**Kick-off: palletizing robot for bag emptying**

Feed, food and chemical plants still lift 25 kg bags off pallets by hand and tip them into a hopper. Builders of emptying lines want a floor-standing four-axis palletizing robot arm, complete with its bag gripper, that they can order from our catalogue and bolt down. We plan 300 a year.

What it must do:

- Take bags of about 700 x 400 x 130 mm, in paper or woven plastic. They are dusty, slumped and packed tight together. A blade opens each one at the hopper, so holes in the skin are acceptable.
- Reach bag centres 1.3 to 2.4 m from its turning axis, with bag tops 0.2 to 1.0 m above its mounting face, over 270° of turn.
- Keep the bag level all the way.
- Move 300 bags an hour.
- Carry 70 kg at the tool flange, tool included. Customers will fit other tools, so the flange is ISO 9409-1-125-6-M10.
- Drop neither arm nor bag when power or air fails.
- Meet IP54.

What it must fit:

- A pedestal top 800 mm square. Connectors may overhang at the back.
- A limit of 750 kg with the gripper, for mezzanine floors.
- The control cabinet, a separate project, which supplies 400 V three-phase at 8 kVA, 24 V, and air at 6 bar.
- Plant fitters, who must be able to change leads and gripper wear parts on site.

Cost aim: 22,000 euros to make, gripper included, cabinet excluded.

We have our own machining, sheet-metal, welding, paint and assembly shops. Outside we can call on foundries for iron, steel and light metals, forges, plastics and rubber moulders, extruders, gear cutters, heat treaters, platers, spring makers, electronics assemblers and the usual catalogue houses.

---

## What a bag at 2.4 m asks

Two corners of the work zone set the arm's lengths: far and high, near and low. Full load at full reach sets the drives. A third case is easily missed: the elbow driving at peak torque into its own stop.

## Choices that shape the arm

| Question | Taken | Weighed | Why it loses |
|---|---|---|---|
| Layout | jointed arm on a turret | gantry | its posts must stand outside the work zone, not on an 800 mm pedestal |
| Keeping the bag level | passive rods in two parallelograms | fifth servo at the wrist | it must hold 70 x 9.81 x 0.25 = 172 N m, above the roll drive's 150, so a larger set rides at the arm's tip and costs a drive |
| Elbow drive | at the elbow | at the shoulder, through a crank | spares the shoulder 49 x 9.81 x 1.06 = 510 N m, but needs another rod and crank; the shoulder copes without |
| Shoulder balance | none | counterweight at 0.6 m | 3,750 / (9.81 x 0.6) = 637 kg breaks the mass limit |
| Grip | hooks from above | suction; forks | suction leaks on woven skin and lets go without power; forks find no gap between tight bags |

The lower arm is 1,100 mm and the forearm 1,150. The shoulder sits 300 ahead of the turning axis and 610 up; the tool axis is 250 ahead of the wrist pivot. With the 372 mm deep gripper, the far high corner needs the lower arm 40° forward and the forearm 5° up. The near low corner leaves 39° between the arms, and the range ends at 30°. Greatest reach is 300 + 1,100 sin 75° + 1,150 cos 15° + 250 = 2,723 mm.

## Torque, axis by axis

The levelled wrist only shifts, so shoulder and elbow feel the load at the wrist pivot.

| Axis | Needs | Drive gives, rated / peak | Structure |
|---|---|---|---|
| Turret | load 70 x 2.72² = 518 kg m²; 120°/s in 0.8 s takes 1,360 N m; the arm roughly doubles it (estimate) | 3 kW, 145 to 1: 1,650 / 4,900 N m | an 8,800 N m tilt, the estimated bearing limit, puts 6.5 kN on the worst M20 anchor |
| Shoulder | load 70 x 9.81 x 2.17 = 1,490 N m; with the arm about 3,750 (estimate) | 4.4 kW, 192.75 to 1: 4,590 / 9,500 N m | lower arm, 242 x 128 with 7 mm walls: about 30 MPa at peak |
| Elbow | load and wrist 94 x 9.81 x 1.15 = 1,060 N m; with the forearm about 1,215 (estimate) | same motor, 161 to 1: 1,570 / 3,920 N m | forearm: about 4 MPa at its window, at rest |
| Tool roll | 45 kg bag and 25 kg gripper, 3.1 kg m², to 300°/s in 0.2 s: about 80 N m | 750 W, 81 to 1: 150 / 460 N m | reducer's own main bearings |

All four reducers are cycloidal, with main bearings built in. At full reach and load, 4.4 kW moves the shoulder at only about 55°/s; drawn in, it reaches 110°/s. The turret's motor stands beside the axis and drives through a gear pair, which leaves the centre hollow for leads.

## Levelling rods and the elbow's stop

The rear link joins a post on the turret to a bell crank at the elbow. The upper rod joins the bell crank to the wrist. With the forearm 25° up, the upper rod's lever is shortest: 270 sin 16° = 74 mm, so the load pulls it with 172 / 0.074 = 2.3 kN. A lug on the bell crank stops the forearm at 27°, 14° short of the dead centre.

Full elbow torque against that lug, with the lower arm 40° back, loads the rear link with 3,920 / (0.4 sin 20°) = 28.7 kN. The link is bowed by 143 mm, so it bends too: 28,700 x 143 / 50,700 + 13 = 94 MPa. A356 yields at about 83 MPa as cast and at 165 or more in T6, so the link must be heat-treated to T6; the model names no temper yet. The post sees 18.4 kN sideways at 440 mm, about 90 MPa; the upright part of the force and the link's offset bring that to about 140 (estimate), so it is a closed, cored box.

Four identical flanged pins carry the links, each on two 32008 taper roller bearings.

## Taking hold of a slumped bag

Two shafts carry four 12 mm hooks each. A 50 mm cylinder pulls with 1,057 N at 6 bar and turns each shaft by 104° in 80 mm of stroke. At 45 kg each hook takes 55 N, about 39 MPa in bending. Closed, the hooks hang the bag under their shafts, so its weight doesn't swing them open when air is lost. The valve stays where it is without current. A sprung press plate with 44 mm of travel strips the bag off as the hooks draw back.

## Materials and processes at 300 a year

| Pieces | Material | Process | What it asks of the shape |
|---|---|---|---|
| Base, turret, lower arm, bell crank | ductile iron | sand-cast, milled | draft, cores, 4 mm of stock on machined faces |
| Forearm, wrist, rear link, upper rod, connector box | aluminium A356 | sand-cast, milled; the rear link needs T6 | the same |
| Centre gear, pinion | 16MnCr5 | hobbed, case-hardened, seats ground | room for the hob |
| Pivot and stop pins | 42CrMo4 | turned | round, with cross features few |
| Cable tube, tool flange, spacers | C45 | turned | round |
| Covers, brackets, plates | S235, S355 | laser-cut, some bent | one thickness each |
| Gripper plates, risers, blocks | 6061 | laser-cut or sawn, machined | flat stock |
| Hooks; hook shafts, levers | stainless 420; 304 | bent, hardened, ground; turned or laser-cut | hooks pinned in, so they change |
| Cover gaskets; box gasket, tube cap; tube liner | foam; NBR; acetal | laser-cut; turned | flat; round |

Iron is about 2.4 times as stiff as aluminium in the same section, and cheap; it serves up to the elbow, except in the rear link and the connector box. Beyond it, weight costs shoulder torque, so aluminium takes over. Sand patterns suit 300 a year: die-casting tools for pieces this large would not pay back, and welded housings need fitting and stress relief every time.

Motors, reducers, bearings, seals, buffers, pneumatics and connectors are bought.

## Leads through a turning arm

Three looms of 32, 25 and 20 mm rise through a 65 mm liner on the turret's axis. Turning 160° over at least 0.9 m of free length twists them by 178° a metre; torsion cable takes 180, which the turret's stop at 162° uses up. The brief's 135° each way needs only 150. The arm's loom enters the lower arm on the shoulder's axis, loops over the elbow in a conduit, and runs through the forearm. Glands are split, so leads go in with their plugs on.

## Building and service

The base goes onto an open stand and the turret, with its gearing, is lowered on. Cable tube, turret motor and shoulder drive follow; then lower arm with bell crank, links, forearm, wrist, harness, covers and gripper. Encoder batteries come out on their own lid.

## Check against the brief

| Target | Verdict |
|---|---|
| Holding dusty, slumped bags | to be tested |
| 1.3 to 2.4 m, tops at 0.2 to 1.0 m | met at all four corners; the other two lean the lower arm about 21° back and 50° forward, of 40° and 80° |
| 270° of turn | met, 320° |
| Bag level | met by the linkage, forearm 96° down to 25° up; the corners need about 60° down to 5° up |
| 300 bags an hour | to be tested; two half turns take 4.6 of 12 s |
| 70 kg at the flange | to be tested; shoulder at 82 % of its rating |
| ISO flange | met; six M10 on a 125 circle, 80 recess, 10 dowel hole |
| Nothing falls on power or air loss | to be tested; every motor has a brake |
| IP54 | to be tested |
| 800 mm pedestal | met; foot 620, cable trunk to 345 behind centre; the connectors overhang by about 120 |
| 750 kg | to be weighed; estimate 560 |
| 8 kVA | to be tested; the motors total 12.6 kW, so the controller must share power |
| Changes on site | to be tested; split glands, pinned hooks |
| 22,000 euros | not costed; served by passive levelling, one motor type for two axes, identical link pins and iron castings |

Weak spots still open: the shoulder slows at full reach, and its ramps stretch beyond 2 m, so the cycle for bags at 2.4 m has to be worked out first. The rear link sits 58 mm off the post's middle, which adds to the post's stress; strain there needs measuring. The base's stop block is thick and hard to feed, so the first casting should be sectioned.

design.py (build123d, millimetres) builds the pieces and their assembly, and ends with product, the parts list, where each made piece names the folder of its shop programs. Its other words: bodies: what moves as one, the first standing still; joins: how the copies of a body hold; joints: a tree, each at 0 in the pose drawn; stops: copies that meet at the end of a range; loops: pins that close a linkage; couples: gears, screws, belts and cables; springs: their two ends; cables: drawn only; order: each copy with the way it comes from, and how far; show: about six seconds of the product at work; stands: false if it is held, hung or bolted down; mounted: what a wall, door or bench holds; yearly: how many are made in a year; spec: the ratings, loads, sizes and flows of such a product; drives: what moves each axis; tools: tool points with their payload. Part 1 of 6:

FILE: design.py
"""Four-axis palletizing robot with a levelling linkage and a hook gripper for bags."""
import functools
import math
from collections import namedtuple

from build123d import *


# ---------------------------------------------------------------- axes
# Every link is modelled with y across the arm, so one list of y levels serves them all.
SHOULDER_X, SHOULDER_Z = 300, 610
LOWER_ARM, FOREARM = 1100, 1150
TOOL_X, TOOL_DROP = 250, 175  # tool flange from the wrist pivot
LEAN, RISE, TOOL_TURN = 1, 6, 20
REAR_SIDE, REAR_ANGLE = 400, 150  # short side of the lower parallelogram
FRONT_SIDE, FRONT_ANGLE = 270, 41  # short side of the upper parallelogram
TURRET_RANGE, LEAN_RANGE, FOLD_RANGE = 160, (-40, 80), (-60, 60)  # fold: the forearm's rise from square to the lower arm
RISE_RANGE = (-96, 25)  # of the forearm from level; it keeps the upper parallelogram off its dead centres
TOOL_RANGE = 180  # each way; the gripper's hose allows no more
OVERRUN = 2  # degrees from the end of a range to its buffer

UP, DOWN, NEAR, FAR, FRONT, BACK = (0, 0, 1), (0, 0, -1), (0, -1, 0), (0, 1, 0), (1, 0, 0), (-1, 0, 0)
LOW = (Align.CENTER, Align.CENTER, Align.MIN)
HIGH = (Align.CENTER, Align.CENTER, Align.MAX)


def polar(radius, angle, centre=(0, 0)):
    return centre[0] + radius * math.cos(math.radians(angle)), centre[1] + radius * math.sin(math.radians(angle))


def at(xz, y):
    """A point of the side view, on level y."""
    return xz[0], y, xz[1]


def circle_y(centre, y, diameter, count, start=0):
    return [at(polar(diameter / 2, start + 360 * k / count, centre), y) for k in range(count)]


def circle_z(centre, z, diameter, count, start=0):
    return [(*polar(diameter / 2, start + 360 * k / count, centre), z) for k in range(count)]


ORIGIN = (0, 0)
SHOULDER = (SHOULDER_X, SHOULDER_Z)
ELBOW = polar(LOWER_ARM, 90 - LEAN, SHOULDER)
WRIST = polar(FOREARM, RISE, ELBOW)
POST_PIN = polar(REAR_SIDE, REAR_ANGLE, SHOULDER)
TAIL, HORN = polar(REAR_SIDE, REAR_ANGLE), polar(FRONT_SIDE, FRONT_ANGLE)  # the bell crank's pins; the wrist has the same horn
HEAD, TIP = (0, LOWER_ARM), (FOREARM, 0)  # far ends of the lower arm and rear link, and of the forearm and upper rod

LOWER_AT = Pos(at(SHOULDER, 0)) * Rot(0, LEAN, 0)
LINK_AT = Pos(at(POST_PIN, 0)) * Rot(0, LEAN, 0)
CRANK_AT = Pos(at(ELBOW, 0))
FORE_AT = CRANK_AT * Rot(0, -RISE, 0)
ROD_AT = CRANK_AT * Pos(at(HORN, 0)) * Rot(0, -RISE, 0)
WRIST_AT = Pos(at(WRIST, 0))
TOOL_AT = WRIST_AT * Pos(TOOL_X, 0, -TOOL_DROP) * Rot(0, 0, TOOL_TURN)

# ---------------------------------------------------------------- shop sizes
STOCK, DRAFT = 4, 1.5  # machining stock and draft of the castings
SLOPE = math.tan(math.radians(DRAFT))
PRINT, BLEND = 45, 8  # length of a core print; radius where a boss or wall runs into a casting
LEAD_IN, EDGE_BREAK = 0.8, 0.4
DRILL_POINT, JIG_POINT = 140, 118  # slanted holes are drilled through a jig
PITCH = {3: 0.5, 4: 0.7, 5: 0.8, 6: 1, 8: 1.25, 10: 1.5, 12: 1.75, 16: 2}
CLEAR = {3: 3.4, 4: 4.5, 5: 5.5, 6: 6.6, 8: 9, 10: 11, 12: 13.5, 16: 17.5, 20: 22}
CAP_HEAD = {3: (5.5, 2.5), 4: (7, 3), 5: (8.5, 4), 6: (10, 5), 8: (13, 6), 10: (16, 8), 12: (18, 10), 16: (24, 14)}  # ISO 4762: head, key
G18, G18_PITCH = 9.73, 0.907  # ISO 228 G1/8

# Machined features. "out" points from the metal toward the tool.
Seat = namedtuple("Seat", "at out d height island fit", defaults=(0, False))  # round cut with its floor at "at"; a fit has a lead-in
Flat = namedtuple("Flat", "at out size")  # milled face at "at"; size: the room that the cutter clears, along x, y and z
Holes = namedtuple("Holes", "spots out d depth thread sink reamed pitch broken", defaults=(0, None, False, 0, False))  # sink: (diameter, depth) of a counterbore; broken: the mouth's edge
Mouth = namedtuple("Mouth", "at out d")  # chamfer round a counterbore in a cast face
Rim = namedtuple("Rim", "at out openings", defaults=(0,))  # the flat face round "at" has its outline broken, and so many of its largest openings


def tapped(spots, out, d, thread):
    """Blind tapped holes."""
    return Holes(spots, out, d, thread + 3 * PITCH[d], thread, pitch=PITCH[d])


def tapped_through(spots, out, d, wall):
    return Holes(spots, out, d, wall + 0.5, wall + 0.5, pitch=PITCH[d])


def grease_ports(spots, out, depth):
    """M10 x 1 ports for screw plugs."""
    return Holes(spots, out, 10, depth, min(depth, 11), pitch=1)


def pin_hole(spot, out, depth=11, d=8):
    """A reamed hole for a dowel, or for the gauge pin by which an axis is set to zero."""
    return Holes([spot], out, d, depth, reamed=True)


def lifting_threads(spots, out):
    """For eye bolts DIN 580 M16."""
    return tapped(spots, out, 16, 29)._replace(broken=True)


def core_size(holes):
    return round((holes.d - holes.pitch) * 10 + 0.01) / 10 if holes.thread else holes.d


def facing(point, out):
    """A place whose z points along out."""
    return Location(Plane(point, x_dir=FRONT if out[0] == 0 else UP if out[2] == 0 else FAR, z_dir=out))


def side(y):
    """The sketch plane of the side view, on level y."""
    return Plane.XZ.offset(-y)


def outline(*corners):
    """A polygon as a face; a third number rounds that corner."""
    if sum(a[0] * b[1] - a[1] * b[0] for a, b in zip(corners, corners[1:] + corners[:1])) < 0:
        corners = corners[::-1]
    points, bends = [Vector(*c[:2]) for c in corners], []
    for k, (corner, p) in enumerate(zip(corners, points)):
        u, v = (points[k - 1] - p).normalized(), (points[(k + 1) % len(points)] - p).normalized()
        r, half = corner[2] if len(corner) > 2 else 0, math.acos(max(u.dot(v), -1)) / 2
        bends.append([p + u * (r / math.tan(half)), p + (u + v).normalized() * (r / math.sin(half) - r), p + v * (r / math.tan(half))] if r else [p])
    edges = []
    for bend, after in zip(bends, bends[1:] + bends[:1]):
        edges += [Edge.make_three_point_arc(*bend)] if len(bend) > 1 else []
        edges.append(Edge.make_line(bend[-1], after[0]))
    return Face(Wire(edges))


def turned(*profile):
    """A solid of revolution about z from (radius, z) corners."""
    return Solid.revolve(Plane.XZ * outline(*profile), 360, Axis.Z)


def about_y(centre, *profile):
    """A solid of revolution about the y axis through centre, from (radius, y) corners."""
    return facing(at(centre, 0), FAR) * turned(*profile)


def hub(centre, radius, y0, y1, parting, edge=4):
    """A cast boss along y, drafted both ways from the parting."""
    waist = [(radius, parting)] if y0 < parting < y1 else []
    return about_y(centre, (0, y0), (radius - SLOPE * abs(y0 - parting), y0, edge), *waist, (radius - SLOPE * abs(y1 - parting), y1, edge), (0, y1))


def slab(sketch, y0, y1, parting, near=0, far=0):
    """A side-view sketch drawn out to y0 and y1 with draft from the parting; near and far round the two rims."""
    with BuildPart() as solid:
        for end, radius in ((y0, near), (y1, far)):
            if end != parting:
                face = side(parting) * sketch.face()
                face = face if face.normal_at().Y * (end - parting) > 0 else -face
                extrude(face, amount=abs(end - parting), taper=DRAFT)
                if radius:
                    fillet(solid.faces().sort_by(Axis.Y)[0 if end < parting else -1].edges(), radius)
    return solid.part


def pocket(sketch, floor, mouth):
    """A cast pocket, drafted from its mouth down to its floor."""
    return slab(sketch, min(floor, mouth), max(floor, mouth), mouth, 5 * (floor < mouth), 5 * (floor > mouth))


def keel(z, half):
    """All that lies above a level face with draft to both sides of y = 0."""
    rise = half * SLOPE
    return extrude(Plane.YZ * outline((-half, z + rise), (0, z), (half, z + rise), (half, z + 2 * half), (-half, z + 2 * half)), half, both=True, mode=Mode.PRIVATE)


def rounded_box(centre, width, height, radius):
    with BuildSketch() as sketch:
        with Locations(centre):
            RectangleRounded(width, height, radius)
    return sketch.sketch


def faces_by_edge(part):
    sides = {}
    for face in part.faces():
        for edge in face.edges():
            sides.setdefault(edge, []).append(face)
    return sides


def is_hollow(edge, faces):
    a, b = (face.normal_at(edge @ 0.5) for face in faces)
    return a.dot(b) < 0.96 and faces[0].distance_to(edge @ 0.5 + (b - a * a.dot(b)).normalized() * 0.2) < 0.1


def inside_corners(part):
    """The sharp hollow edges of a casting."""
    return ShapeList(edge for edge, faces in faces_by_edge(part).items() if len(faces) == 2 and is_hollow(edge, faces))


def cutters(features):
    """The room that a list of machined features takes out of a piece."""
    rooms = []
    for f in features:
        if isinstance(f, Flat):
            rooms.append(Pos(*(a + o * s / 2 for a, o, s in zip(f.at, f.out, f.size))) * Solid.make_box(*f.size, Plane([-s / 2 for s in f.size])))
        elif isinstance(f, Seat):
            r, r0, h = f.d / 2, f.island / 2, f.height
            mouth = [(r, h - LEAD_IN), (r + LEAD_IN, h)] if f.fit and not r0 else [(r, h)]
            crown = [(r0 - LEAD_IN, h), (r0, h - LEAD_IN)] if f.fit and r0 else [(r0, h)]
            rooms.append(facing(f.at, f.out) * turned((r0, 0), (r, 0), *mouth, *crown))
        elif isinstance(f, Mouth):
            rooms.append(facing(f.at, f.out) * turned((0, -2 * LEAD_IN), (f.d / 2 - LEAD_IN, -2 * LEAD_IN), (f.d / 2 + 2 * LEAD_IN, LEAD_IN), (0, LEAD_IN)))
        else:
            r = core_size(f) / 2
            top, (sink_d, sink) = STOCK / 2, f.sink or (f.d, 0)
            steps = [(sink_d / 2, top), (sink_d / 2, -sink), (f.d / 2, -sink)] if sink else [(f.d / 2, top)]
            if f.broken:
                steps = [(f.d / 2 + EDGE_BREAK + top, top), (f.d / 2, -EDGE_BREAK)]
            steps += [(f.d / 2, -f.thread), (r, -f.thread)] if 0 < f.thread < f.depth else []
            r = f.d / 2 if f.thread >= f.depth else r
            point = DRILL_POINT if max(map(abs, f.out)) > 0.9999 else JIG_POINT
            hole = turned((0, top), *steps, (r, -f.depth), (0, -f.depth - r / math.tan(math.radians(point / 2))))
            rooms += [facing(spot, f.out) * hole for spot in f.spots]
    return rooms


def rim_wires(part, rim):
    """The outline of a rim's face, then those of its openings."""
    level = [face for face in part.faces().filter_by(GeomType.PLANE) if face.normal_at().dot(Vector(rim.out)) > 0.9999 and abs((face.center() - rim.at).dot(Vector(rim.out))) < 0.01]
    face = min(level, key=lambda face: face.distance_to(rim.at))
    return [face.outer_wire(), *sorted(face.inner_wires(), key=lambda wire: -wire.length)[:rim.openings]]


def rim_edges(part, rims):
    """The square outside edges of these rims."""
    sides, edges = faces_by_edge(part), []
    for edge in dict.fromkeys(edge for rim in rims for wire in rim_wires(part, rim) for edge in wire.edges()):
        a, b = (face.normal_at(edge @ 0.5) for face in sides[edge])
        if a.dot(b) < 0.96 and not is_hollow(edge, sides[edge]):
            edges.append(edge)
    return edges


def machined(blank, features, cores=(), rims=()):
    """A blank less its cores, then milled and drilled feature by feature."""
    with BuildPart() as piece:
        add(blank)
        for rooms in (list(cores), cutters(f for f in features if not isinstance(f, Holes)), cutters(f for f in features if isinstance(f, Holes))):
            if rooms:
                add(rooms, mode=Mode.SUBTRACT)
        if rims:
            chamfer(rim_edges(piece.part, rims), EDGE_BREAK)
    return piece.part


# ---------------------------------------------------------------- bought drive units inside
Servo = namedtuple("Servo", "frame length pilot spigot circle screw flange shaft reach rotor stack key")
SERVO_180 = Servo(176, 265, 114.3, 3, 200, 12, 18, 35, 70, 100, 100, (10, 8, 50))
SERVO_130 = Servo(130, 295, 110, 5, 145, 8, 14, 24, 55, 70, 130, (8, 7, 40))
SERVO_80 = Servo(80, 150, 70, 3, 90, 6, 8, 19, 35, 42, 50, (6, 6, 22))

# Cycloidal reducers. Levels are along the unit's axis from the case's seating face, toward the output.
Reducer = namedtuple("Reducer", "flange thick spigot back body front face output circle count screw out_circle out_count out_screw pilot ratio")
J1_UNIT = Reducer(368, 28, 300, 12, 300, 80, 91, 260, 340, 12, 12, 210, 9, 16, 0, 34.86)
J2_UNIT = Reducer(325, 45, 284, 20, 284, 94, 100, 250, 304, 20, 12, 200, 12, 16, 150, 192.75)
J3_UNIT = Reducer(280, 28, 240, 20, 240, 72, 82, 186, 260, 12, 12, 140, 12, 12, 110, 161)
J4_UNIT = Reducer(172, 44, 120, 12, 172, 44, 48, 96, 150, 12, 6, 60, 8, 8, 36, 81)
J1_GREASE_ANGLE, J4_DOWEL_R = 80, 40
# Grease is pumped in on the motor's side and leaves through the carrier, over an O-ring in a counterbore
GREASE_WAY, GREASE_RING, GREASE_RING_DEPTH = 8, (12, 2), 1.5

# J1, heights above the floor
J1_SEAT = 256  # case flange on the turret
J1_OUT = J1_SEAT - J1_UNIT.face  # carrier on the base
GEAR_MODULE, WHEEL_TEETH, PINION_TEETH = 2.5, 100, 24
J1_MOTOR = (-GEAR_MODULE * (WHEEL_TEETH + PINION_TEETH) / 2, 0)
J1_MOTOR_Z = 410
WHEEL_Z, WHEEL_WIDTH = 300, 25
GEAR_BEARING, GEAR_BEARING_Z = (100, 125, 13), 333
PINION_BEARING, PINION_BEARING_Z = (45, 75, 16), 332  # takes the tooth load off the motor's shaft; its outer ring floats
J1_BORE = 86  # through base, reducer and centre gear
TUBE_D, TUBE_BORE, TUBE_COLLAR, TUBE_COLLAR_THICK = 80, 72, 94, 8
TUBE_SEAL, TURRET_TOP = (TUBE_D, 100, 10), 366

# y levels, from the near side to the far side
J2_MOTOR_Y, J3_MOTOR_Y = -135, -62
ARM_NEAR, ARM_FAR = 162, 290  # the lower arm's side faces
J2_OUT = ARM_NEAR - 2
J2_SEAT = J2_OUT - J2_UNIT.face
J3_SEAT = 44
J3_OUT = J3_SEAT + J3_UNIT.face
LUG_NEAR, LUG_FAR = 121, 159  # the turret's post and the bell crank
LUG = LUG_FAR - LUG_NEAR
CRANK_BEARING = (170, 220, 20)
INPUT_D, INPUT_SEAL, MOTOR_WALL = 50, (50, 72, 8), 32

# Link pivots: a flanged pin in a lug, two taper roller bearings in an eye. Levels are from the pin's seating face.
TAPER = (40, 68, 19)
PIN_SEAL, PIN_LAND = (50, 68, 8), 50
PIN_HEAD, PIN_HEAD_THICK, PIN_CIRCLE, PIN_SINK = 80, 7, 66, 14
EYE_GAP, EYE_WIDTH, EYE_RIB, EYE_R, LUG_R = 3, 72, 6, 48, 53
EYE_START = LUG - PIN_SINK + EYE_GAP
CONE_START = EYE_START + PIN_SEAL[2] + 2
RIB_START = CONE_START + TAPER[2]
RIB_BORE = 60
PRESS, CUP_PRESS, LARGE_PRESS = 0.02, 0.05, 0.08  # interference of a small ring, of a taper bearing's outer ring, and of a large ring
CLAMP_GAP = 0.3  # left under a retainer, so that it bears on the ring that it clamps
PILOT_PLAY = 0.03  # of reducers and motors in their seats, the middle of H7; the last cut is set by gauge

GASKET, GASKET_FREE = 2, 3  # foam under a cover, squeezed and as cut

# Split glands: two like halves, which two cross screws close on a lead. The hole under a gland passes the lead's plugs.
Gland = namedtuple("Gland", "bore flange spots screw")  # spots: the flange screws of one half
TRUNK_D, J2_LOOM_D, J1_LOOM_D, BRANCH_D, CONDUIT_D, SLEEVE_D, HOSE_D = 32, 25, 20, 18, 40, 34, 20
TRUNK_GLAND = Gland(TRUNK_D, (62, 86), ((22, -35), (22, 35)), 4)
CONDUIT_GLAND = TRUNK_GLAND._replace(bore=CONDUIT_D)
BRANCH_GLAND = Gland(BRANCH_D, (52, 70), ((14, -28), (14, 28)), 4)
HOSE_GLAND = Gland(HOSE_D, (70, 34), ((29, 0),), 5)
GLAND_FLANGE, GLAND_HEIGHT, GLAND_WALL, GLAND_EAR, GLAND_SPLIT = 8, 28, 6, 8, 0.6


def gland_spots(gland, place=Location()):
    return [tuple((place * Pos(s * x, s * y)).position) for s in (1, -1) for x, y in gland.spots]


# End stops: a cast block with a polyurethane buffer on each flank. A cast lug of the next link runs into it, on J1 a steel pin.
Buffer = namedtuple("Buffer", "length width thick pitch")
MAIN_BUFFER, ELBOW_BUFFER, BUFFER_PLATE = Buffer(70, 50, 30, 44), Buffer(50, 45, 25, 26), 6
Stop = namedtuple("Stop", "inner outer half top buffer")  # a block along y: its two radii and its half width on y = 0, and its end
SHOULDER_STOP, ELBOW_STOP = Stop(170, 228, 38, 152, MAIN_BUFFER), Stop(145, 201, 27, 118, ELBOW_BUFFER)
SHOULDER_STOP_ANGLE, ELBOW_STOP_FRONT, ELBOW_STOP_REAR = 90, 27, 212  # on the turret, and on the forearm
SHOULDER_LUG, ELBOW_LUG = (176, 234, 78), (152, 204, 74)  # the two radii of a lug, and its end
STOP_RADIUS_J1, STOP_PIN_D, STOP_PIN_SEAT, STOP_PIN_OUT = 268, 45, 70, 62


def stop_block(stop, centre, angle):
    corners = [polar(across, angle + 90, polar(radius, angle, centre)) for radius, across in ((stop.inner, -stop.half), (stop.outer, -stop.half), (stop.outer, stop.half), (stop.inner, stop.half))]
    return outline(*[(*corner, 6) for corner in corners])


def stop_flanks(stop, centre, angle, y):
    """The seats of a block's two buffers, with x along the radius."""
    block = Pos(at(centre, 0)) * Rot(0, -angle, 0)
    return [block * Location(Plane(((stop.inner + stop.outer) / 2, y, s * (stop.half - SLOPE * y)), x_dir=FRONT, z_dir=(0, SLOPE, s))) for s in (-1, 1)]


def stop_face(stop, centre, angle, sense, radii, y):
    """Two corners of a lug on level y, which lie on the buffer of a block at this angle."""
    reach = stop.half + stop.buffer.thick - SLOPE * y
    return [(*polar(radius, angle + sense * math.degrees(math.asin(reach / radius)), centre), 6) for radius in radii]


def buffer_holes(buffer, seats):
    return [tapped([tuple((seat * Pos(s * buffer.pitch / 2, 0)).position) for s in (-1, 1)], tuple(seat.z_axis.direction), 6, 16) for seat in seats]


def grease_seal(spot, out):
    """The counterbore of the O-ring round a grease way."""
    return Seat(tuple(Vector(spot) - Vector(out) * GREASE_RING_DEPTH), out, GREASE_RING[0] + 2 * GREASE_RING[1] + 0.2, GREASE_RING_DEPTH + 0.5)


def pin_lug(centre, y, out):
    """The lug of a link pin, machined from its face on level y."""
    seat = y - out[1] * PIN_SINK
    return [
        Seat(at(centre, seat), out, PIN_HEAD + 2, PIN_SINK + STOCK),
        Seat(at(centre, y - out[1] * (LUG + STOCK + 1)), out, PIN_LAND, LUG + STOCK + 1 - PIN_SINK, fit=True),
        tapped(circle_y(centre, seat, PIN_CIRCLE, 4, 45), out, 6, 14),
        Mouth(at(centre, y), out, PIN_HEAD + 2),
    ]


def bearing_eye(centre, y, out):
    """The eye of a link pivot, with its seal side on level y, facing out; a rib parts the two outer rings."""
    other, back, rib = y - out[1] * EYE_WIDTH, (0, -out[1], 0), RIB_START - EYE_START
    return [
        Seat(at(centre, y), out, 2 * EYE_R + 10, STOCK + 1),
        Seat(at(centre, y - out[1] * rib), out, TAPER[1] - CUP_PRESS, rib, fit=True),
        Seat(at(centre, y - out[1] * (rib + EYE_RIB + 1)), out, RIB_BORE, EYE_RIB + 1),
        Seat(at(centre, other), back, 2 * EYE_R + 10, STOCK + 1),
        Seat(at(centre, y - out[1] * (rib + EYE_RIB)), back, TAPER[1] - CUP_PRESS, EYE_WIDTH - rib - EYE_RIB, fit=True),
    ]


def eye_rims(centre, y, out):
    """The seal side of such an eye, then its cap side."""
    return [Rim(at(centre, y), out), Rim(at(centre, y - out[1] * EYE_WIDTH), (0, -out[1], 0))]


def pin_core(centre, y0, y1, parting, d):
    """A round core through a boss, with a print at each end."""
    return hub(centre, d / 2, y0 - PRINT / 2, y1 + PRINT / 2, parting, 2)


def motor_seat(servo, centre, y, port):
    """Near-side pad, pilot, seal seat, threads and grease ports of a shoulder or elbow motor."""
    return [
        Seat(at(centre, y), NEAR, 256, STOCK + 1),
        Seat(at(centre, y + 8), NEAR, servo.pilot + PILOT_PLAY, 8, fit=True),
        Seat(at(centre, y + 8 + INPUT_SEAL[2]), NEAR, INPUT_SEAL[1], INPUT_SEAL[2], fit=True),
        Seat(at(centre, y + MOTOR_WALL + 1), NEAR, INPUT_D + 8, MOTOR_WALL - 7 - INPUT_SEAL[2]),
        tapped(circle_y(centre, y, servo.circle, 4, 45), NEAR, servo.screw, 21),
        grease_ports(circle_y(centre, y, 204, 2, 90), NEAR, port),
    ]


# ---------------------------------------------------------------- base
FOOT, FOOT_THICK, FOOT_BOSS = 620, 18, 44
ANCHORS = [(sx * a, sy * b) for a, b in ((270, 205), (205, 270)) for sx in (1, -1) for sy in (1, -1)]
EYE_BOLTS = [(sx * 268, sy * 268) for sx in (1, -1) for sy in (1, -1)]
FOOT_BAYS = [(0, 55, 105), (90, 38, 130), (270, 38, 130)]  # between the anchors: side, depth, half width
BARREL_R, NECK_R, NECK_Z, BARREL_TOP = 222, 206, 190, 222
NECK_RIBS, NECK_RIB = 16, (20, 217)  # width and outer radius
DECK_UNDER = 135
TUBE_SEAT = DECK_UNDER + TUBE_COLLAR_THICK - CLAMP_GAP
TRUNK_END, TRUNK_WIDTH, TRUNK_TOP, TRUNK_MOUTH = -345, 256, 150, (196, 108, 14)
BOX_Z = TRUNK_TOP / 2 + 2
SIDE_PAD_Y, SIDE_PAD_UNDER, SIDE_COVER, SIDE_COVER_Z = 258, 33, (235, 66), 72
BASE_STOP_END, BASE_STOP_HALF, BASE_STOP_TOP = -304, 31, 212  # the turret's stop block; its half width is that on the trunk
BASE_BUFFER_X, BASE_BUFFER_Z = -262, 182
BASE_BUFFERS = [Location(Plane((BASE_BUFFER_X, s * (BASE_STOP_HALF - SLOPE * (BASE_BUFFER_Z - TRUNK_TOP)), BASE_BUFFER_Z), x_dir=FRONT, z_dir=(0, s, SLOPE))) for s in (-1, 1)]
J1_ZERO = (-234, 0)
J1_WAY, J1_DRAIN_Z = polar(J1_UNIT.out_circle / 2, J1_GREASE_ANGLE), 146

J1_OUT_HOLES = Holes(circle_z(ORIGIN, DECK_UNDER, J1_UNIT.out_circle, J1_UNIT.out_count, 20), DOWN, CLEAR[16], J1_OUT - DECK_UNDER + 1)
TUBE_HOLES = tapped(circle_z(ORIGIN, DECK_UNDER, 112, 4, 45), DOWN, 6, 14)
BOX_HOLES = tapped([(TRUNK_END, y, BOX_Z + z) for y in (-111, 111) for z in (-30, 30)], BACK, 6, 16)
SIDE_HOLES = [tapped([(x, s * SIDE_PAD_Y, SIDE_COVER_Z + z) for x in (-106, 106) for z in (-20, 20)], (0, s, 0), 5, 12) for s in (-1, 1)]
BASE_BUFFER_HOLES = buffer_holes(MAIN_BUFFER, BASE_BUFFERS)
J1_OUT_DOWEL = pin_hole((J1_UNIT.out_circle / 2, 0, J1_OUT), UP)
J1_DRAIN = grease_ports([(*polar(BARREL_R - 1, J1_GREASE_ANGLE), J1_DRAIN_Z)], (*polar(1, J1_GREASE_ANGLE), 0), BARREL_R + 1 - J1_UNIT.out_circle / 2)
BASE_EARTH = tapped([(*polar(112, 160), DECK_UNDER)], DOWN, 6, 14)
DRAIN_HOLES = Holes(circle_z(ORIGIN, J1_OUT - 8, 360, 6), UP, 8, 18)
BASE_CUTS = [
    DRAIN_HOLES,
    Flat((-15, 0, 0), DOWN, (700, 640, STOCK + 1)),
    Seat((0, 0, DECK_UNDER), DOWN, 280, STOCK + 1),
    Seat((0, 0, TUBE_SEAT), DOWN, TUBE_COLLAR + 1, TUBE_SEAT - DECK_UNDER),
    Seat((0, 0, J1_OUT + 1), DOWN, J1_BORE, J1_OUT + 1 - TUBE_SEAT, fit=True),
    J1_OUT_HOLES,
    TUBE_HOLES,
    Holes([(x, y, FOOT_BOSS) for x, y in ANCHORS], UP, CLEAR[20], FOOT_BOSS + 1, broken=True),
    Holes([(280, y, FOOT_THICK) for y in (-152, 152)], UP, 16, FOOT_THICK + 3, reamed=True, broken=True),
    Seat((0, 0, J1_OUT + 6), UP, 310, STOCK + 1),
    Seat((0, 0, J1_OUT), UP, J1_UNIT.output + PILOT_PLAY, 6, fit=True),
    *[Seat((x, y, FOOT_BOSS), UP, 58, STOCK + 1) for x, y in ANCHORS],
    *[Seat((x, y, FOOT_BOSS), UP, 48, STOCK + 1) for x, y in EYE_BOLTS],
    lifting_threads([(x, y, FOOT_BOSS) for x, y in EYE_BOLTS], UP),
    J1_OUT_DOWEL,
    grease_seal((*J1_WAY, J1_OUT), UP),
    J1_DRAIN,
    Holes([(*J1_WAY, J1_OUT)], UP, GREASE_WAY, J1_OUT - J1_DRAIN_Z),
    *BASE_BUFFER_HOLES,
    pin_hole((*J1_ZERO, BASE_STOP_TOP), UP),
    BASE_EARTH,
    Flat((TRUNK_END, 0, TRUNK_TOP / 2), BACK, (STOCK + 6, 290, 180)),
    BOX_HOLES,
    *[Flat((0, s * SIDE_PAD_Y, SIDE_PAD_UNDER + 48), (0, s, 0), (270, STOCK + 5, 96)) for s in (-1, 1)],
    *SIDE_HOLES,
]
BASE_RIMS = [Rim((0, 0, 0), DOWN, 1), *[Rim((x, y, FOOT_BOSS), UP) for x, y in ANCHORS + EYE_BOLTS]]
TRUNK_RIM, SIDE_RIMS = Rim((TRUNK_END, 0, BOX_Z), BACK), [Rim((0, s * SIDE_PAD_Y, SIDE_COVER_Z), (0, s, 0)) for s in (-1, 1)]


@functools.cache
def base_blank():
    floor = Plane.XY.offset(-STOCK)
    with BuildPart() as blank:
        with BuildSketch(floor) as foot:
            RectangleRounded(FOOT, FOOT, 60)
            for angle, depth, half in FOOT_BAYS:
                bay = outline((FOOT / 2, -half - 30), (FOOT / 2, half + 30), (FOOT / 2 - depth, half), (FOOT / 2 - depth, -half))
                add(bay, rotation=angle, mode=Mode.SUBTRACT)
            fillet([v for v in foot.vertices() if min(abs(v.X), abs(v.Y)) < FOOT / 3], 20)
        extrude(amount=FOOT_THICK + STOCK, taper=DRAFT)
        fillet(blank.faces().sort_by(Axis.Z)[-1].edges(), 5)
        add(turned((0, 0), (BARREL_R + 24, 0), (BARREL_R + 23, FOOT_THICK - 1), (BARREL_R + 8, FOOT_THICK + 14, 20), (BARREL_R - 3, TRUNK_TOP + 16, 30), (NECK_R, NECK_Z, 10),
                   (NECK_R - 1, BARREL_TOP, 2), (NECK_R - 8, BARREL_TOP, 2), (NECK_R - 10, J1_OUT - 8, 6), (152, J1_OUT - 8, 4), (146, J1_OUT + 6 + STOCK), (0, J1_OUT + 6 + STOCK)))
        with BuildPart() as trunk:  # cable trunk to the connector box
            with BuildSketch(floor):
                with Locations((TRUNK_END - 5.8, 0)):
                    RectangleRounded(200, TRUNK_WIDTH + 4, 5, align=(Align.MIN, Align.CENTER))
            extrude(amount=TRUNK_TOP + STOCK, taper=DRAFT)
            fillet(trunk.faces().sort_by(Axis.Z)[-1].edges(), 3)
        with BuildPart() as windows:  # frames of the two side windows
            with BuildSketch(Plane.XY.offset(FOOT_THICK - 1)):
                RectangleRounded(SIDE_COVER[0] + 14, 2 * (SIDE_PAD_Y + STOCK + 2), 10)
            extrude(amount=112 - FOOT_THICK, taper=DRAFT)
            fillet(windows.faces().sort_by(Axis.Z)[-1].edges(), 5)
        fillet(inside_corners(blank.part), BLEND)
        for spots, radius in ((ANCHORS, 24), (EYE_BOLTS, 19)):
            add([Pos(x, y) * turned((0, 10), (radius + 4, 10), (radius, FOOT_BOSS + STOCK), (0, FOOT_BOSS + STOCK)) for x, y in spots])
        fillet(inside_corners(blank.part), BLEND / 4)
        with BuildPart() as stop:
            with BuildSketch(Plane.XY.offset(TRUNK_TOP - 1)):
                with Locations((BASE_STOP_END, 0)):
                    RectangleRounded(-BASE_STOP_END - NECK_R + 8, 2 * (BASE_STOP_HALF + SLOPE), 4, align=(Align.MIN, Align.CENTER))
            extrude(amount=BASE_STOP_TOP - TRUNK_TOP + 1, taper=DRAFT)
            fillet(stop.faces().sort_by(Axis.Z)[-1].edges(), 2)
        with BuildPart(mode=Mode.PRIVATE) as rib:
            with BuildSketch(Plane.XY.offset(TRUNK_TOP + 10)):
                with Locations((NECK_RIB[1], 0)):
                    RectangleRounded(NECK_RIB[1] - NECK_R + 7, NECK_RIB[0], 4, align=(Align.MAX, Align.CENTER))
            extrude(amount=BARREL_TOP - TRUNK_TOP - 13, taper=DRAFT)
        add([Rot(0, 0, 180 + 360 * k / NECK_RIBS) * rib.part for k in range(1, NECK_RIBS)])
    return blank.part


@functools.cache
def base_cores():
    with BuildPart() as room:
        add(turned((0, -STOCK - PRINT), (BARREL_R - 1, -STOCK - PRINT), (BARREL_R + 1, -STOCK), (BARREL_R - 10, DECK_UNDER + 8, 10), (142, DECK_UNDER + 8, 4), (134, DECK_UNDER - STOCK),
                   (J1_BORE / 2 - STOCK, DECK_UNDER - STOCK), (J1_BORE / 2 - STOCK - 2, J1_OUT + PRINT), (0, J1_OUT + PRINT)))
        with BuildSketch(Plane.YZ.offset(-150)):
            with Locations((0, 68)):
                RectangleRounded(*TRUNK_MOUTH)
        extrude(amount=TRUNK_END + 150 - PRINT)
        with BuildSketch(Plane.YZ.offset(-150)):
            with Locations((0, 72)):
                RectangleRounded(236, 126, 14)
        extrude(amount=TRUNK_END + 150 + 24)
        add(facing(J1_DRAIN.spots[0], J1_DRAIN.out) * turned((0, 0), (11, 0), (11, -90), (0, -90)), mode=Mode.SUBTRACT)  # rib round the grease drain
        with BuildSketch(Plane.XZ):
            with Locations((0, SIDE_COVER_Z)):
                RectangleRounded(186, 52, 12)
        extrude(amount=SIDE_PAD_Y + 30, both=True)
        with BuildSketch(Plane.XZ):
            with Locations((0, 62)):
                RectangleRounded(224, 76, 12)
        extrude(amount=SIDE_PAD_Y - 20, both=True)
    return [room.part]


def make_base():
    return machined(base_blank(), BASE_CUTS, base_cores(), [*BASE_RIMS, TRUNK_RIM, *SIDE_RIMS])


BOX, BOX_WALL, BOX_FLANGE = (260, 144, 132), 7, 10  # the connector box, modelled with z pointing away from the base
GLAND_PLATE, BOX_GASKET, BOX_GASKET_FREE = 4, 1.2, 1.5  # between base and box
BOX_AT = Location(Plane((TRUNK_END - GLAND_PLATE - BOX_GASKET, 0, BOX_Z), x_dir=NEAR, z_dir=BACK))
BOX_FRONT_HOLES = Holes([(y, z - BOX_Z, 0) for _, y, z in BOX_HOLES.spots], DOWN, CLEAR[6], BOX_FLANGE + 1)
PLATE_HOLES = tapped([(x, y, BOX[2]) for x in (-117, 0, 117) for y in (-59, 59)], UP, 5, 14)
BOX_EARTH_PAD = (108, 0, BOX_FLANGE + 2)  # spot-faced for the earth lug
BOX_EARTH = tapped_through([(*BOX_EARTH_PAD[:2], 0)], DOWN, 6, BOX_FLANGE + STOCK)
BOX_CUTS = [Flat((0, 0, 0), DOWN, (280, 170, STOCK + 1)), BOX_FRONT_HOLES, BOX_EARTH, Flat((0, 0, BOX[2]), UP, (280, 170, STOCK + 1)), Seat(BOX_EARTH_PAD, UP, 24, STOCK + 1), PLATE_HOLES]


@functools.cache
def connector_box_blank():
    with BuildPart() as blank:
        with BuildSketch(Plane.XY.offset(-STOCK)):
            RectangleRounded(BOX[0] + 4, BOX[1] + 4, 14)
        extrude(amount=BOX[2] + 2 * STOCK, taper=1.1)
    return blank.part


def box_inside(inset=0):
    with BuildSketch() as inside:
        Rectangle(BOX[0] - 2 * (BOX_WALL + inset), BOX[1] - 2 * (BOX_WALL + inset))
        with Locations([spot[:2] for spot in PLATE_HOLES.spots]):
            Circle(9, mode=Mode.SUBTRACT)
        fillet(inside.vertices(), 3.5)
    return inside.sketch


@functools.cache
def connector_box_cores():
    with BuildPart() as room:
        extrude(Plane.XY.offset(BOX_FLANGE) * box_inside(), amount=BOX[2] + PRINT - BOX_FLANGE, dir=UP)
        with BuildSketch(Plane.XY.offset(BOX_FLANGE)):
            RectangleRounded(*TRUNK_MOUTH)
        extrude(amount=-BOX_FLANGE - PRINT)
        with Locations((*BOX_EARTH_PAD[:2], BOX_FLANGE)):
            Cylinder(9, STOCK, align=LOW, mode=Mode.SUBTRACT)
    return [room.part]


def make_connector_box():
    return machined(connector_box_blank(), BOX_CUTS, connector_box_cores())


# ---------------------------------------------------------------- turret
SKIRT_R, SKIRT_UNDER, SKIRT_TOP = 245, 232, 258
CHEEK_R = 187
SKIRT_RECESS, SKIRT_RECESSES = (197, 235, 246), ((35, 110), (195, 295))  # in its underside: radii and ceiling; from and to
STOP_BOSS_R, STOP_BOSS_UNDER = 42, 222
PINION_BOSS = (50, PINION_BEARING_Z - 2, PINION_BEARING_Z + PINION_BEARING[2] + 2)  # round the pinion's bearing: radius, underside, top
FOOT_RECESS, FOOT_RECESS_TOP = ((170, -163, 6), (290, -163, 8), (290, -96, 8), (215, -96, 20)), 270  # under the buttress
J2_ZERO_R, J2_ZERO_ANGLE, J2_ZERO_LEAN = 210, 196, 30  # the gauge hole in the lower arm's lug, and the lean at which it meets the turret's
J2_ZERO, J2_ZERO_BOSS = polar(J2_ZERO_R, J2_ZERO_ANGLE), polar(J2_ZERO_R, J2_ZERO_ANGLE - J2_ZERO_LEAN, SHOULDER)
SHOULDER_BUFFERS = [flank * Rot(0, 0, 90) for flank in stop_flanks(SHOULDER_STOP, SHOULDER, SHOULDER_STOP_ANGLE, SHOULDER_STOP.top - 3 - MAIN_BUFFER.length / 2)]
SHOULDER_BUFFER_HOLES = buffer_holes(MAIN_BUFFER, SHOULDER_BUFFERS)
CHEEK_STEP = -62
CHEEK_HOLES = tapped([at(polar(140, -25 + 15 * k, SHOULDER), CHEEK_STEP) for k in range(13)], NEAR, 6, 10)  # for the user's cable guides; screws keep them clean
J2_DRAIN = grease_ports([at(polar(CHEEK_R - 0.3, -28, SHOULDER), 14)], at(polar(1, -28), 0), 18)
J1_CASE_DOWEL, J2_CASE_DOWEL = pin_hole((J1_UNIT.circle / 2, 0, J1_SEAT), DOWN), pin_hole((SHOULDER_X + J2_UNIT.circle / 2, J2_SEAT, SHOULDER_Z), FAR)
GUARD_Y = -203
GUARD_HOLES = tapped([(x, GUARD_Y, 318) for x in (-70, 30)], NEAR, 8, 16)
J1_CASE_HOLES = tapped(circle_z(ORIGIN, J1_SEAT, J1_UNIT.circle, J1_UNIT.count, 15), DOWN, 12, 21)
J2_CASE_HOLES = tapped(circle_y(SHOULDER, J2_SEAT, J2_UNIT.circle, J2_UNIT.count, 9), FAR, 12, 24)
J1_MOTOR_HOLES = tapped(circle_z(J1_MOTOR, J1_MOTOR_Z, SERVO_130.circle, 4, 45), UP, SERVO_130.screw, 15)
J2_MOTOR_SEAT = motor_seat(SERVO_180, SHOULDER, J2_MOTOR_Y, 50)
FEED_PADS, FEED_PAD_R = circle_y(SHOULDER, J2_MOTOR_Y + MOTOR_WALL + 2, 132, 2), 34  # inside the motor's wall, which is fed through them
ROOF_RIB, ROOF_RIB_UNDER = outline((-22, 66, 3), (22, 66, 3), (22, 180, 3), (-22, 180, 3)), 330  # under the gear room's roof: it feeds the gear bearing's boss from the post's foot
POST_LUG = pin_lug(POST_PIN, LUG_FAR, FAR)
LEG_SLOPE = -29  # the way that the leg's front faces
LASHING_HOLE = tapped_through([at(polar(4, LEG_SLOPE, (350, 338)), 0)], at(polar(1, LEG_SLOPE), 0), 16, 22)  # for the transport bracket
TURRET_TOOLING = [  # holes by which the casting is held
    Holes([(*polar(218, angle), SKIRT_TOP + 2) for angle in (45, 65, 85, 105, 210, 232, 265, 290)], UP, 8, 32),
    Holes([(-110, LUG_NEAR, z) for z in (450, 530, 610, 690)], NEAR, 8, LUG + 2, broken=True),
    Holes([(147, -88, 420), (229, -88, 330)], NEAR, 8, 15),
]
J1_PORTS = grease_ports([(-35, y, 360) for y in (-80, 80)], UP, 28)
POST_FRONT, POST_WALL, POST_RIM = -42, 8, 11  # the post is a closed box, which bears the elbow's full torque against its stop
POST_CORE_HOLES, POST_CORE_HOLE = [(-110, 490), (-110, 650)], 44  # in its far wall
TRUNK_CLIP_HOLE = tapped_through([(POST_FRONT - LUG / 2 * SLOPE, LUG_NEAR + LUG / 2, 700)], (*polar(1, DRAFT), 0), 6, POST_RIM + 1)
TURRET_EARTH = tapped([(J1_MOTOR[0], -78, J1_MOTOR_Z)], UP, 6, 14)
TUBE_CAP_HOLES = tapped(circle_z(ORIGIN, TURRET_TOP, 113, 4, 45), UP, 4, 9)
TURRET_CUTS = [
    *TURRET_TOOLING,
    Seat((STOP_RADIUS_J1, 0, STOP_BOSS_UNDER), DOWN, 2 * STOP_BOSS_R + 8, 12),
    Seat((STOP_RADIUS_J1, 0, STOP_BOSS_UNDER + STOP_PIN_SEAT), DOWN, STOP_PIN_D, STOP_PIN_SEAT, fit=True),
    Seat((0, 0, J1_SEAT), DOWN, J1_UNIT.flange + 6, J1_SEAT - SKIRT_UNDER + STOCK),
    Seat((0, 0, J1_SEAT + 16), DOWN, J1_UNIT.spigot + PILOT_PLAY, 16, fit=True),
    Seat((0, 0, GEAR_BEARING_Z), DOWN, 170, STOCK + 1),
    Seat((0, 0, GEAR_BEARING_Z + GEAR_BEARING[2] + 1), DOWN, GEAR_BEARING[1] + 0.02, GEAR_BEARING[2] + 1, fit=True),
    J1_CASE_HOLES,
    J1_CASE_DOWEL,
    pin_hole((*J1_ZERO, SKIRT_UNDER - 3), DOWN, 31),
    Seat((0, 0, TURRET_TOP), UP, 130, 10),
    Seat((0, 0, TURRET_TOP - TUBE_SEAL[2]), UP, TUBE_SEAL[1], TUBE_SEAL[2], fit=True),
    Seat((*J1_MOTOR, J1_MOTOR_Z), UP, 190, 10),
    Seat((*J1_MOTOR, J1_MOTOR_Z - 8), UP, SERVO_130.pilot + PILOT_PLAY, 8, fit=True),
    Seat((*J1_MOTOR, PINION_BOSS[1] - 1), UP, PINION_BEARING[1] + 0.02, PINION_BOSS[2] - PINION_BOSS[1] + 1, fit=True),
    J1_MOTOR_HOLES,
    *[Seat(spot, UP, 36, STOCK + 2) for spot in J1_PORTS.spots],
    J1_PORTS,
    Seat(at(SHOULDER, J2_SEAT), FAR, 336, STOCK + 3),
    Seat(at(SHOULDER, J2_SEAT - 24), FAR, J2_UNIT.spigot + PILOT_PLAY, 24, fit=True),
    J2_CASE_HOLES,
    J2_CASE_DOWEL,
    pin_hole(at(J2_ZERO_BOSS, J2_SEAT - 3), FAR, J2_SEAT + 3),
    *SHOULDER_BUFFER_HOLES,
    lifting_threads([(SHOULDER_X, 24, SHOULDER_Z + SHOULDER_STOP.outer - 24 * SLOPE)], (0, math.sin(math.radians(DRAFT)), math.cos(math.radians(DRAFT)))),
    CHEEK_HOLES,
    J2_DRAIN,
    *POST_LUG,
    Holes([(-166, LUG_NEAR + LUG / 2, SKIRT_UNDER)], DOWN, 8, 47),  # drains the post
    *J2_MOTOR_SEAT,
    *[Seat(spot, NEAR, 40, STOCK + 1) for spot in GUARD_HOLES.spots],
    GUARD_HOLES,
    LASHING_HOLE,
    TRUNK_CLIP_HOLE,
    TURRET_EARTH,
    TUBE_CAP_HOLES,
]
TURRET_RIMS = [Rim((STOP_RADIUS_J1, 0, STOP_BOSS_UNDER), DOWN), Rim((*J1_MOTOR, J1_MOTOR_Z), UP), Rim(at(SHOULDER, J2_MOTOR_Y), NEAR), *[Rim(spot, holes.out) for holes in (J1_PORTS, GUARD_HOLES) for spot in holes.spots]]
TUBE_RIM, J2_RIM = Rim((0, 0, TURRET_TOP), UP), Rim(at(SHOULDER, J2_SEAT), FAR)
LEG_CORNERS, LEG_CORNERS_FAR = outline((113, 500, 8), (396, 450, 8), (423, 498, 8), (300, 621, 8), (113, 588, 8)), -12  # the leg's room reaches into both its corners beside the cheek
GEAR_HOUSING = [(0, SKIRT_UNDER - 7), (SKIRT_R, SKIRT_UNDER - 7), (SKIRT_R, SKIRT_TOP - 3, 5), (192, SKIRT_TOP + 2, 10), (186, 305, 30), (160, 348, 25), (66, 359.5, 3), (62.5, TURRET_TOP + STOCK), (0, TURRET_TOP + STOCK + 3)]
CHEEK = [(0, J2_MOTOR_Y - STOCK), (121, J2_MOTOR_Y - STOCK, 3), (124, -92, 10), (128, CHEEK_STEP, 4), (152, CHEEK_STEP, 6), (158, -14, 8), (CHEEK_R - 0.5, -12, 7), (CHEEK_R, 0), (CHEEK_R - 1.5, J2_SEAT - 2, 5),
         (168, J2_SEAT - 2), (166, J2_SEAT + STOCK), (0, J2_SEAT + STOCK)]
POST = outline((-195, SKIRT_TOP - 14), (POST_FRONT + 110, SKIRT_TOP - 14), (POST_FRONT + 110, 342, 14), (POST_FRONT, 370, 90), (POST_FRONT, 730, 40), (POST_PIN[0] + 58, POST_PIN[1] - 35, 40),
               (POST_PIN[0] + 58, POST_PIN[1] + 56, 52), (POST_PIN[0] - 38, POST_PIN[1] + 56, 52), (-188, 700, 120))
POST_HOLLOW = outline((-182, 276, 14), (-152, 276, 20), (-108, 354, 30), (POST_FRONT - POST_RIM, 370, 20), (POST_FRONT - POST_RIM, 752, 16), (-128, 752, 16), (-177, 696, 100))


def stop_boss():
    top = STOP_BOSS_UNDER + STOP_PIN_SEAT + 12
    return Pos(STOP_RADIUS_J1, 0) * turned((0, STOP_BOSS_UNDER - STOCK - 2), (STOP_BOSS_R, STOP_BOSS_UNDER - STOCK), (STOP_BOSS_R, top - 2, 12), (0, top))


@functools.cache
def turret_blank():
    with BuildPart() as blank:
        # ribbed buttress under the shoulder's motor
        add(slab(outline((98, 238, 8), (284, 238, 8), (284, 482, 8), (122, 482, 8), (120, 596, 8), (98, 596, 8)), -165, 0, 0, 3))
        add(slab(rounded_box((197, 261), 214, 54, 9), -176, 0, 0, 3))
        add([pocket(rounded_box((x, 374), width, 184, 10), -86, -180) for x, width in ((147, 64), (229, 68))], mode=Mode.SUBTRACT)
        # skirt and gear housing round J1
        add(turned(*GEAR_HOUSING) & keel(SKIRT_UNDER - 3, 300))
        add(Pos(J1_MOTOR) * turned((0, SKIRT_TOP - 8), (58, SKIRT_TOP - 8), (60, 376, 8), (90, 386, 4), (90, J1_MOTOR_Z + STOCK), (0, J1_MOTOR_Z + STOCK + 4)))
        for x, y, z in J1_PORTS.spots:
            add(Pos(x, y) * turned((0, 335), (18, 335), (15, z + STOCK - 1), (0, z + STOCK)))
        add(stop_boss())
        # cheek: the leg, the ring round the reducer, and the steps down to the motor
        add(slab(outline((100, 238, 8), (296, 238, 10), (298, 280, 10), (328, 298, 30), (440, 500, 10), (300, 640, 10), (100, 600, 12)), -88, J2_SEAT - 4, 0, 7, 6))
        add(about_y(SHOULDER, *CHEEK))
        add(facing(LASHING_HOLE.spots[0], LASHING_HOLE.out) * turned((0, -8), (25, -8), (21, -0.6), (0, 0.4)))
        # ribs on the leg: its front rim, the level rib under the motor, and the strut above the buttress
        add(slab(outline((288, 284, 4), (326, 300, 30), (424, 477, 4), (406, 487, 4), (314, 320, 20), (280, 304, 4)), -112, -80, -80, 3))
        add(slab(outline((278, 468, 3), (410, 468, 3), (416, 480, 3), (278, 480, 3)), -108, -80, -80, 2))
        add(slab(outline((110, 584, 5), (206, 472, 5), (219, 480, 5), (116, 600, 5)), -150, -80, -80, 2.5))
        # the shoulder's stop block on its saddle, and the boss of the zero pin
        add(slab(rounded_box((SHOULDER_X, SHOULDER_Z + 195), 98, 56, 6), -12, J2_SEAT - 3, 0, 3, 3))
        add(slab(stop_block(SHOULDER_STOP, SHOULDER, SHOULDER_STOP_ANGLE), -8, SHOULDER_STOP.top, 0, 2, 1.5))
        add(slab(rounded_box((J2_ZERO_BOSS[0] + 12, J2_ZERO_BOSS[1]), 50, 26, 11), -4, J2_SEAT - 3, 0, 2, 2))
        # post of the levelling link
        add(slab(POST, LUG_NEAR, LUG_FAR, LUG_NEAR, 0, 5))
        for x, y, z in GUARD_HOLES.spots:
            add(hub((x, z), 19, y - STOCK, -120, 0, 2))
    return blank.part

@functools.cache
def turret_cores():
    with BuildPart() as gear_room:
        add(turned((0, SKIRT_UNDER - PRINT - 1), (J1_UNIT.flange / 2 - 1, SKIRT_UNDER - PRINT - 1), (J1_UNIT.flange / 2 - 1, J1_SEAT - STOCK), (146, J1_SEAT - STOCK), (146, 288, 4), (174, 290, 5), (172, 303, 18), (152, 336, 14), (78, 341, 4), (73, GEAR_BEARING_Z - STOCK),
                   (58, GEAR_BEARING_Z - STOCK), (58, 351), (44, 351), (44, TURRET_TOP + PRINT), (0, TURRET_TOP + PRINT + 3)))
        with BuildSketch(Plane.XY.offset(ROOF_RIB_UNDER)):
            add(ROOF_RIB)
        extrude(amount=TURRET_TOP - ROOF_RIB_UNDER, mode=Mode.SUBTRACT)
        (boss, under, top), seat = PINION_BOSS, PINION_BEARING[1] / 2 - STOCK
        add(Pos(J1_MOTOR) * turned((0, under), (boss, under, 3), (boss, top), (0, top)), mode=Mode.SUBTRACT)
        add(Pos(J1_MOTOR) * turned((0, WHEEL_Z - 10), (45, WHEEL_Z - 10, 4), (45, under, 3), (seat, under), (seat, top), (44, top, 3), (44, J1_MOTOR_Z + PRINT), (0, J1_MOTOR_Z + PRINT + 3)))
        inner, outer, ceiling = SKIRT_RECESS
        add(turned((0, STOP_BOSS_UNDER - 20), (inner + 20, STOP_BOSS_UNDER - 20), (inner + 20, STOP_BOSS_UNDER), (0, STOP_BOSS_UNDER)))
        for start, end in SKIRT_RECESSES:
            section = Rot(0, 0, start) * (Plane.XZ * outline((inner, STOP_BOSS_UNDER - 10), (outer, STOP_BOSS_UNDER - 10), (outer, ceiling, 5), (inner, ceiling, 5)))
            revolve(section, Axis.Z, end - start)
        with BuildPart() as recess:
            with BuildSketch(Plane.XY.offset(STOP_BOSS_UNDER - 20)):
                add(outline(*FOOT_RECESS))
            extrude(amount=FOOT_RECESS_TOP - STOP_BOSS_UNDER + 20)
            fillet(recess.faces().sort_by(Axis.Z)[-1].edges(), 5)
        add(keel(SKIRT_UNDER - PRINT, 300), mode=Mode.INTERSECT)
    wall = J2_MOTOR_Y + MOTOR_WALL  # it is dished inside the circle of the motor's screws
    grease_room = about_y(SHOULDER, (0, J2_MOTOR_Y - PRINT), (24, J2_MOTOR_Y - PRINT), (25, wall - 6), (42, wall - 6, 4), (64, wall - 16, 4), (80, wall - 16, 4), (86, wall, 3), (107, wall, 10), (111, -48, 8), (139, -46, 8),
                          (143, 2), (172, 4, 6), (172, 24, 4), (138, 26), (137.5, J2_SEAT + STOCK), (136, J2_SEAT + PRINT), (0, J2_SEAT + PRINT))
    grease_room -= [hub((x, z), FEED_PAD_R, J2_MOTOR_Y, y, J2_MOTOR_Y, 1) for x, y, z in FEED_PADS]
    with BuildPart() as leg_room:  # the leg is a box, open on its far side
        add(slab(outline((113, 366, 8), (164, 362, 30), (194, 312, 30), (200, 272, 8), (280, 272, 8), (286, 292, 8), (318, 310, 20), (410, 476, 8), (300, 540, 8), (113, 560, 8)), -75, J2_SEAT + PRINT, 0))
        add(slab(LEG_CORNERS, -75, LEG_CORNERS_FAR, LEG_CORNERS_FAR))
        add(about_y(SHOULDER, (0, -80), (125, -80), (126, -60.5), (150, -60.5, 6), (156, -10.5, 8), (CHEEK_R - 6, -10.5, 6), (CHEEK_R - 6, J2_SEAT - 8), (CHEEK_R - 4, J2_SEAT + PRINT + 1), (0, J2_SEAT + PRINT + 1)), mode=Mode.SUBTRACT)
        add(stop_boss(), mode=Mode.SUBTRACT)
    with BuildPart() as post_room:
        add(slab(POST_HOLLOW, LUG_NEAR + POST_WALL, LUG_FAR - POST_WALL, LUG_NEAR + LUG / 2, 4, 4))
        add([hub(centre, POST_CORE_HOLE / 2, LUG_NEAR + LUG / 2, LUG_FAR + PRINT, LUG_NEAR, 2) for centre in POST_CORE_HOLES])
    return [gear_room.part, leg_room.part, grease_room, pin_core(POST_PIN, LUG_NEAR, LUG_FAR, LUG_NEAR - PRINT / 2, PIN_LAND - 2 * STOCK), post_room.part]


def make_turret():
    return machined(turret_blank(), TURRET_CUTS, turret_cores(), [*TURRET_RIMS, TUBE_RIM, J2_RIM])


# ---------------------------------------------------------------- lower arm, modelled from the shoulder up along z
ARM_DEPTH, ARM_HUB_R, ARM_HEAD_R, ARM_WALL, ARM_EDGE = 242, 168, 158, 7, 20
ARM_PARTING = 205
ARM_WINDOWS, ARM_WINDOW, WINDOW_COVER = (465, 775), (62, 88), (95, 122)
WINDOW_PAD, WINDOW_BOSS_R = 7, 7  # inside the walls: a frame round each far window, a boss behind each screw of a near one
HUB_INSIDE, HEAD_INSIDE = 190, 180  # faces under the heads of the output screws
HUB_OPENING, HEAD_OPENING, HUB_HOLE, HEAD_HOLE = 236, 176, 100, 64
EAR_FAR, LUG_ROOT = ARM_PARTING + 6, ARM_NEAR + 8
ARM_EARS = [  # each carries a lug that meets the shoulder's stop block
    [(*polar(152, 181), 5), (*polar(241, 184.5), 8), (*polar(241, 204), 14), (*polar(152, 226), 5)],
    [(*polar(152, 39), 5), (*polar(241, 35.5), 8), (*polar(241, 14), 24), (*polar(152, -16), 5)],
]
ARM_PAD_NEAR, ARM_PAD_FAR = J2_OUT, ARM_FAR + 2
J2_OUT_HOLES = Holes(circle_y(ORIGIN, HUB_INSIDE, J2_UNIT.out_circle, J2_UNIT.out_count, 15), FAR, CLEAR[16], HUB_INSIDE - J2_OUT + 12)
J3_OUT_HOLES = Holes(circle_y(HEAD, HEAD_INSIDE, J3_UNIT.out_circle, J3_UNIT.out_count, 15), FAR, CLEAR[12], HEAD_INSIDE - J3_OUT + 12)
HUB_COVER_HOLES = tapped(circle_y(ORIGIN, ARM_PAD_FAR, HUB_OPENING + 26, 6), FAR, 5, 12)
HEAD_COVER_HOLES = tapped(circle_y(HEAD, ARM_PAD_FAR, HEAD_OPENING + 26, 6), FAR, 5, 12)


def window_spots(y):
    return [(x, y, z + dz) for z in ARM_WINDOWS for x in (-38, 38) for dz in (-51, 51)]


WINDOW_HOLES = [tapped(window_spots(ARM_PAD_NEAR), NEAR, 5, 12), tapped(window_spots(ARM_PAD_FAR), FAR, 5, 12)]
J2_OUT_DOWEL, J3_OUT_DOWEL = pin_hole((J2_UNIT.out_circle / 2, J2_OUT, 0), NEAR), pin_hole((J3_UNIT.out_circle / 2, J3_OUT, LOWER_ARM), NEAR)
ARM_WAYS = [(0, J2_OUT, -J2_UNIT.out_circle / 2), (0, J3_OUT, LOWER_ARM - J3_UNIT.out_circle / 2)]  # grease leaves the two carriers here
ARM_PORTS = [grease_ports([(x, inside, z)], FAR, inside - y + 1) for (x, y, z), inside in zip(ARM_WAYS, (HUB_INSIDE, HEAD_INSIDE))]
ARM_EARTH = tapped([(0, HUB_INSIDE, 84)], FAR, 6, 14)
CRANK_SHIM, CRANK_NIP, CRANK_PRESS = 4, 0.02, 0.03  # the shim is ground to suit, so that the inner ring stands this much proud and the carrier of J3 clamps it
CRANK_SHOULDER = J3_OUT + CRANK_BEARING[2] + CRANK_SHIM
ARM_TOOLING = [  # holes by which the casting is held
    Holes(circle_y(ORIGIN, J2_OUT - 6, HUB_HOLE + 22, 3), NEAR, 6.6, HUB_INSIDE + STOCK - J2_OUT + 7),
    Holes(circle_y(HEAD, J3_OUT - 6, HEAD_HOLE + 20, 3), NEAR, 6.6, HEAD_INSIDE + STOCK - J3_OUT + 7),
]
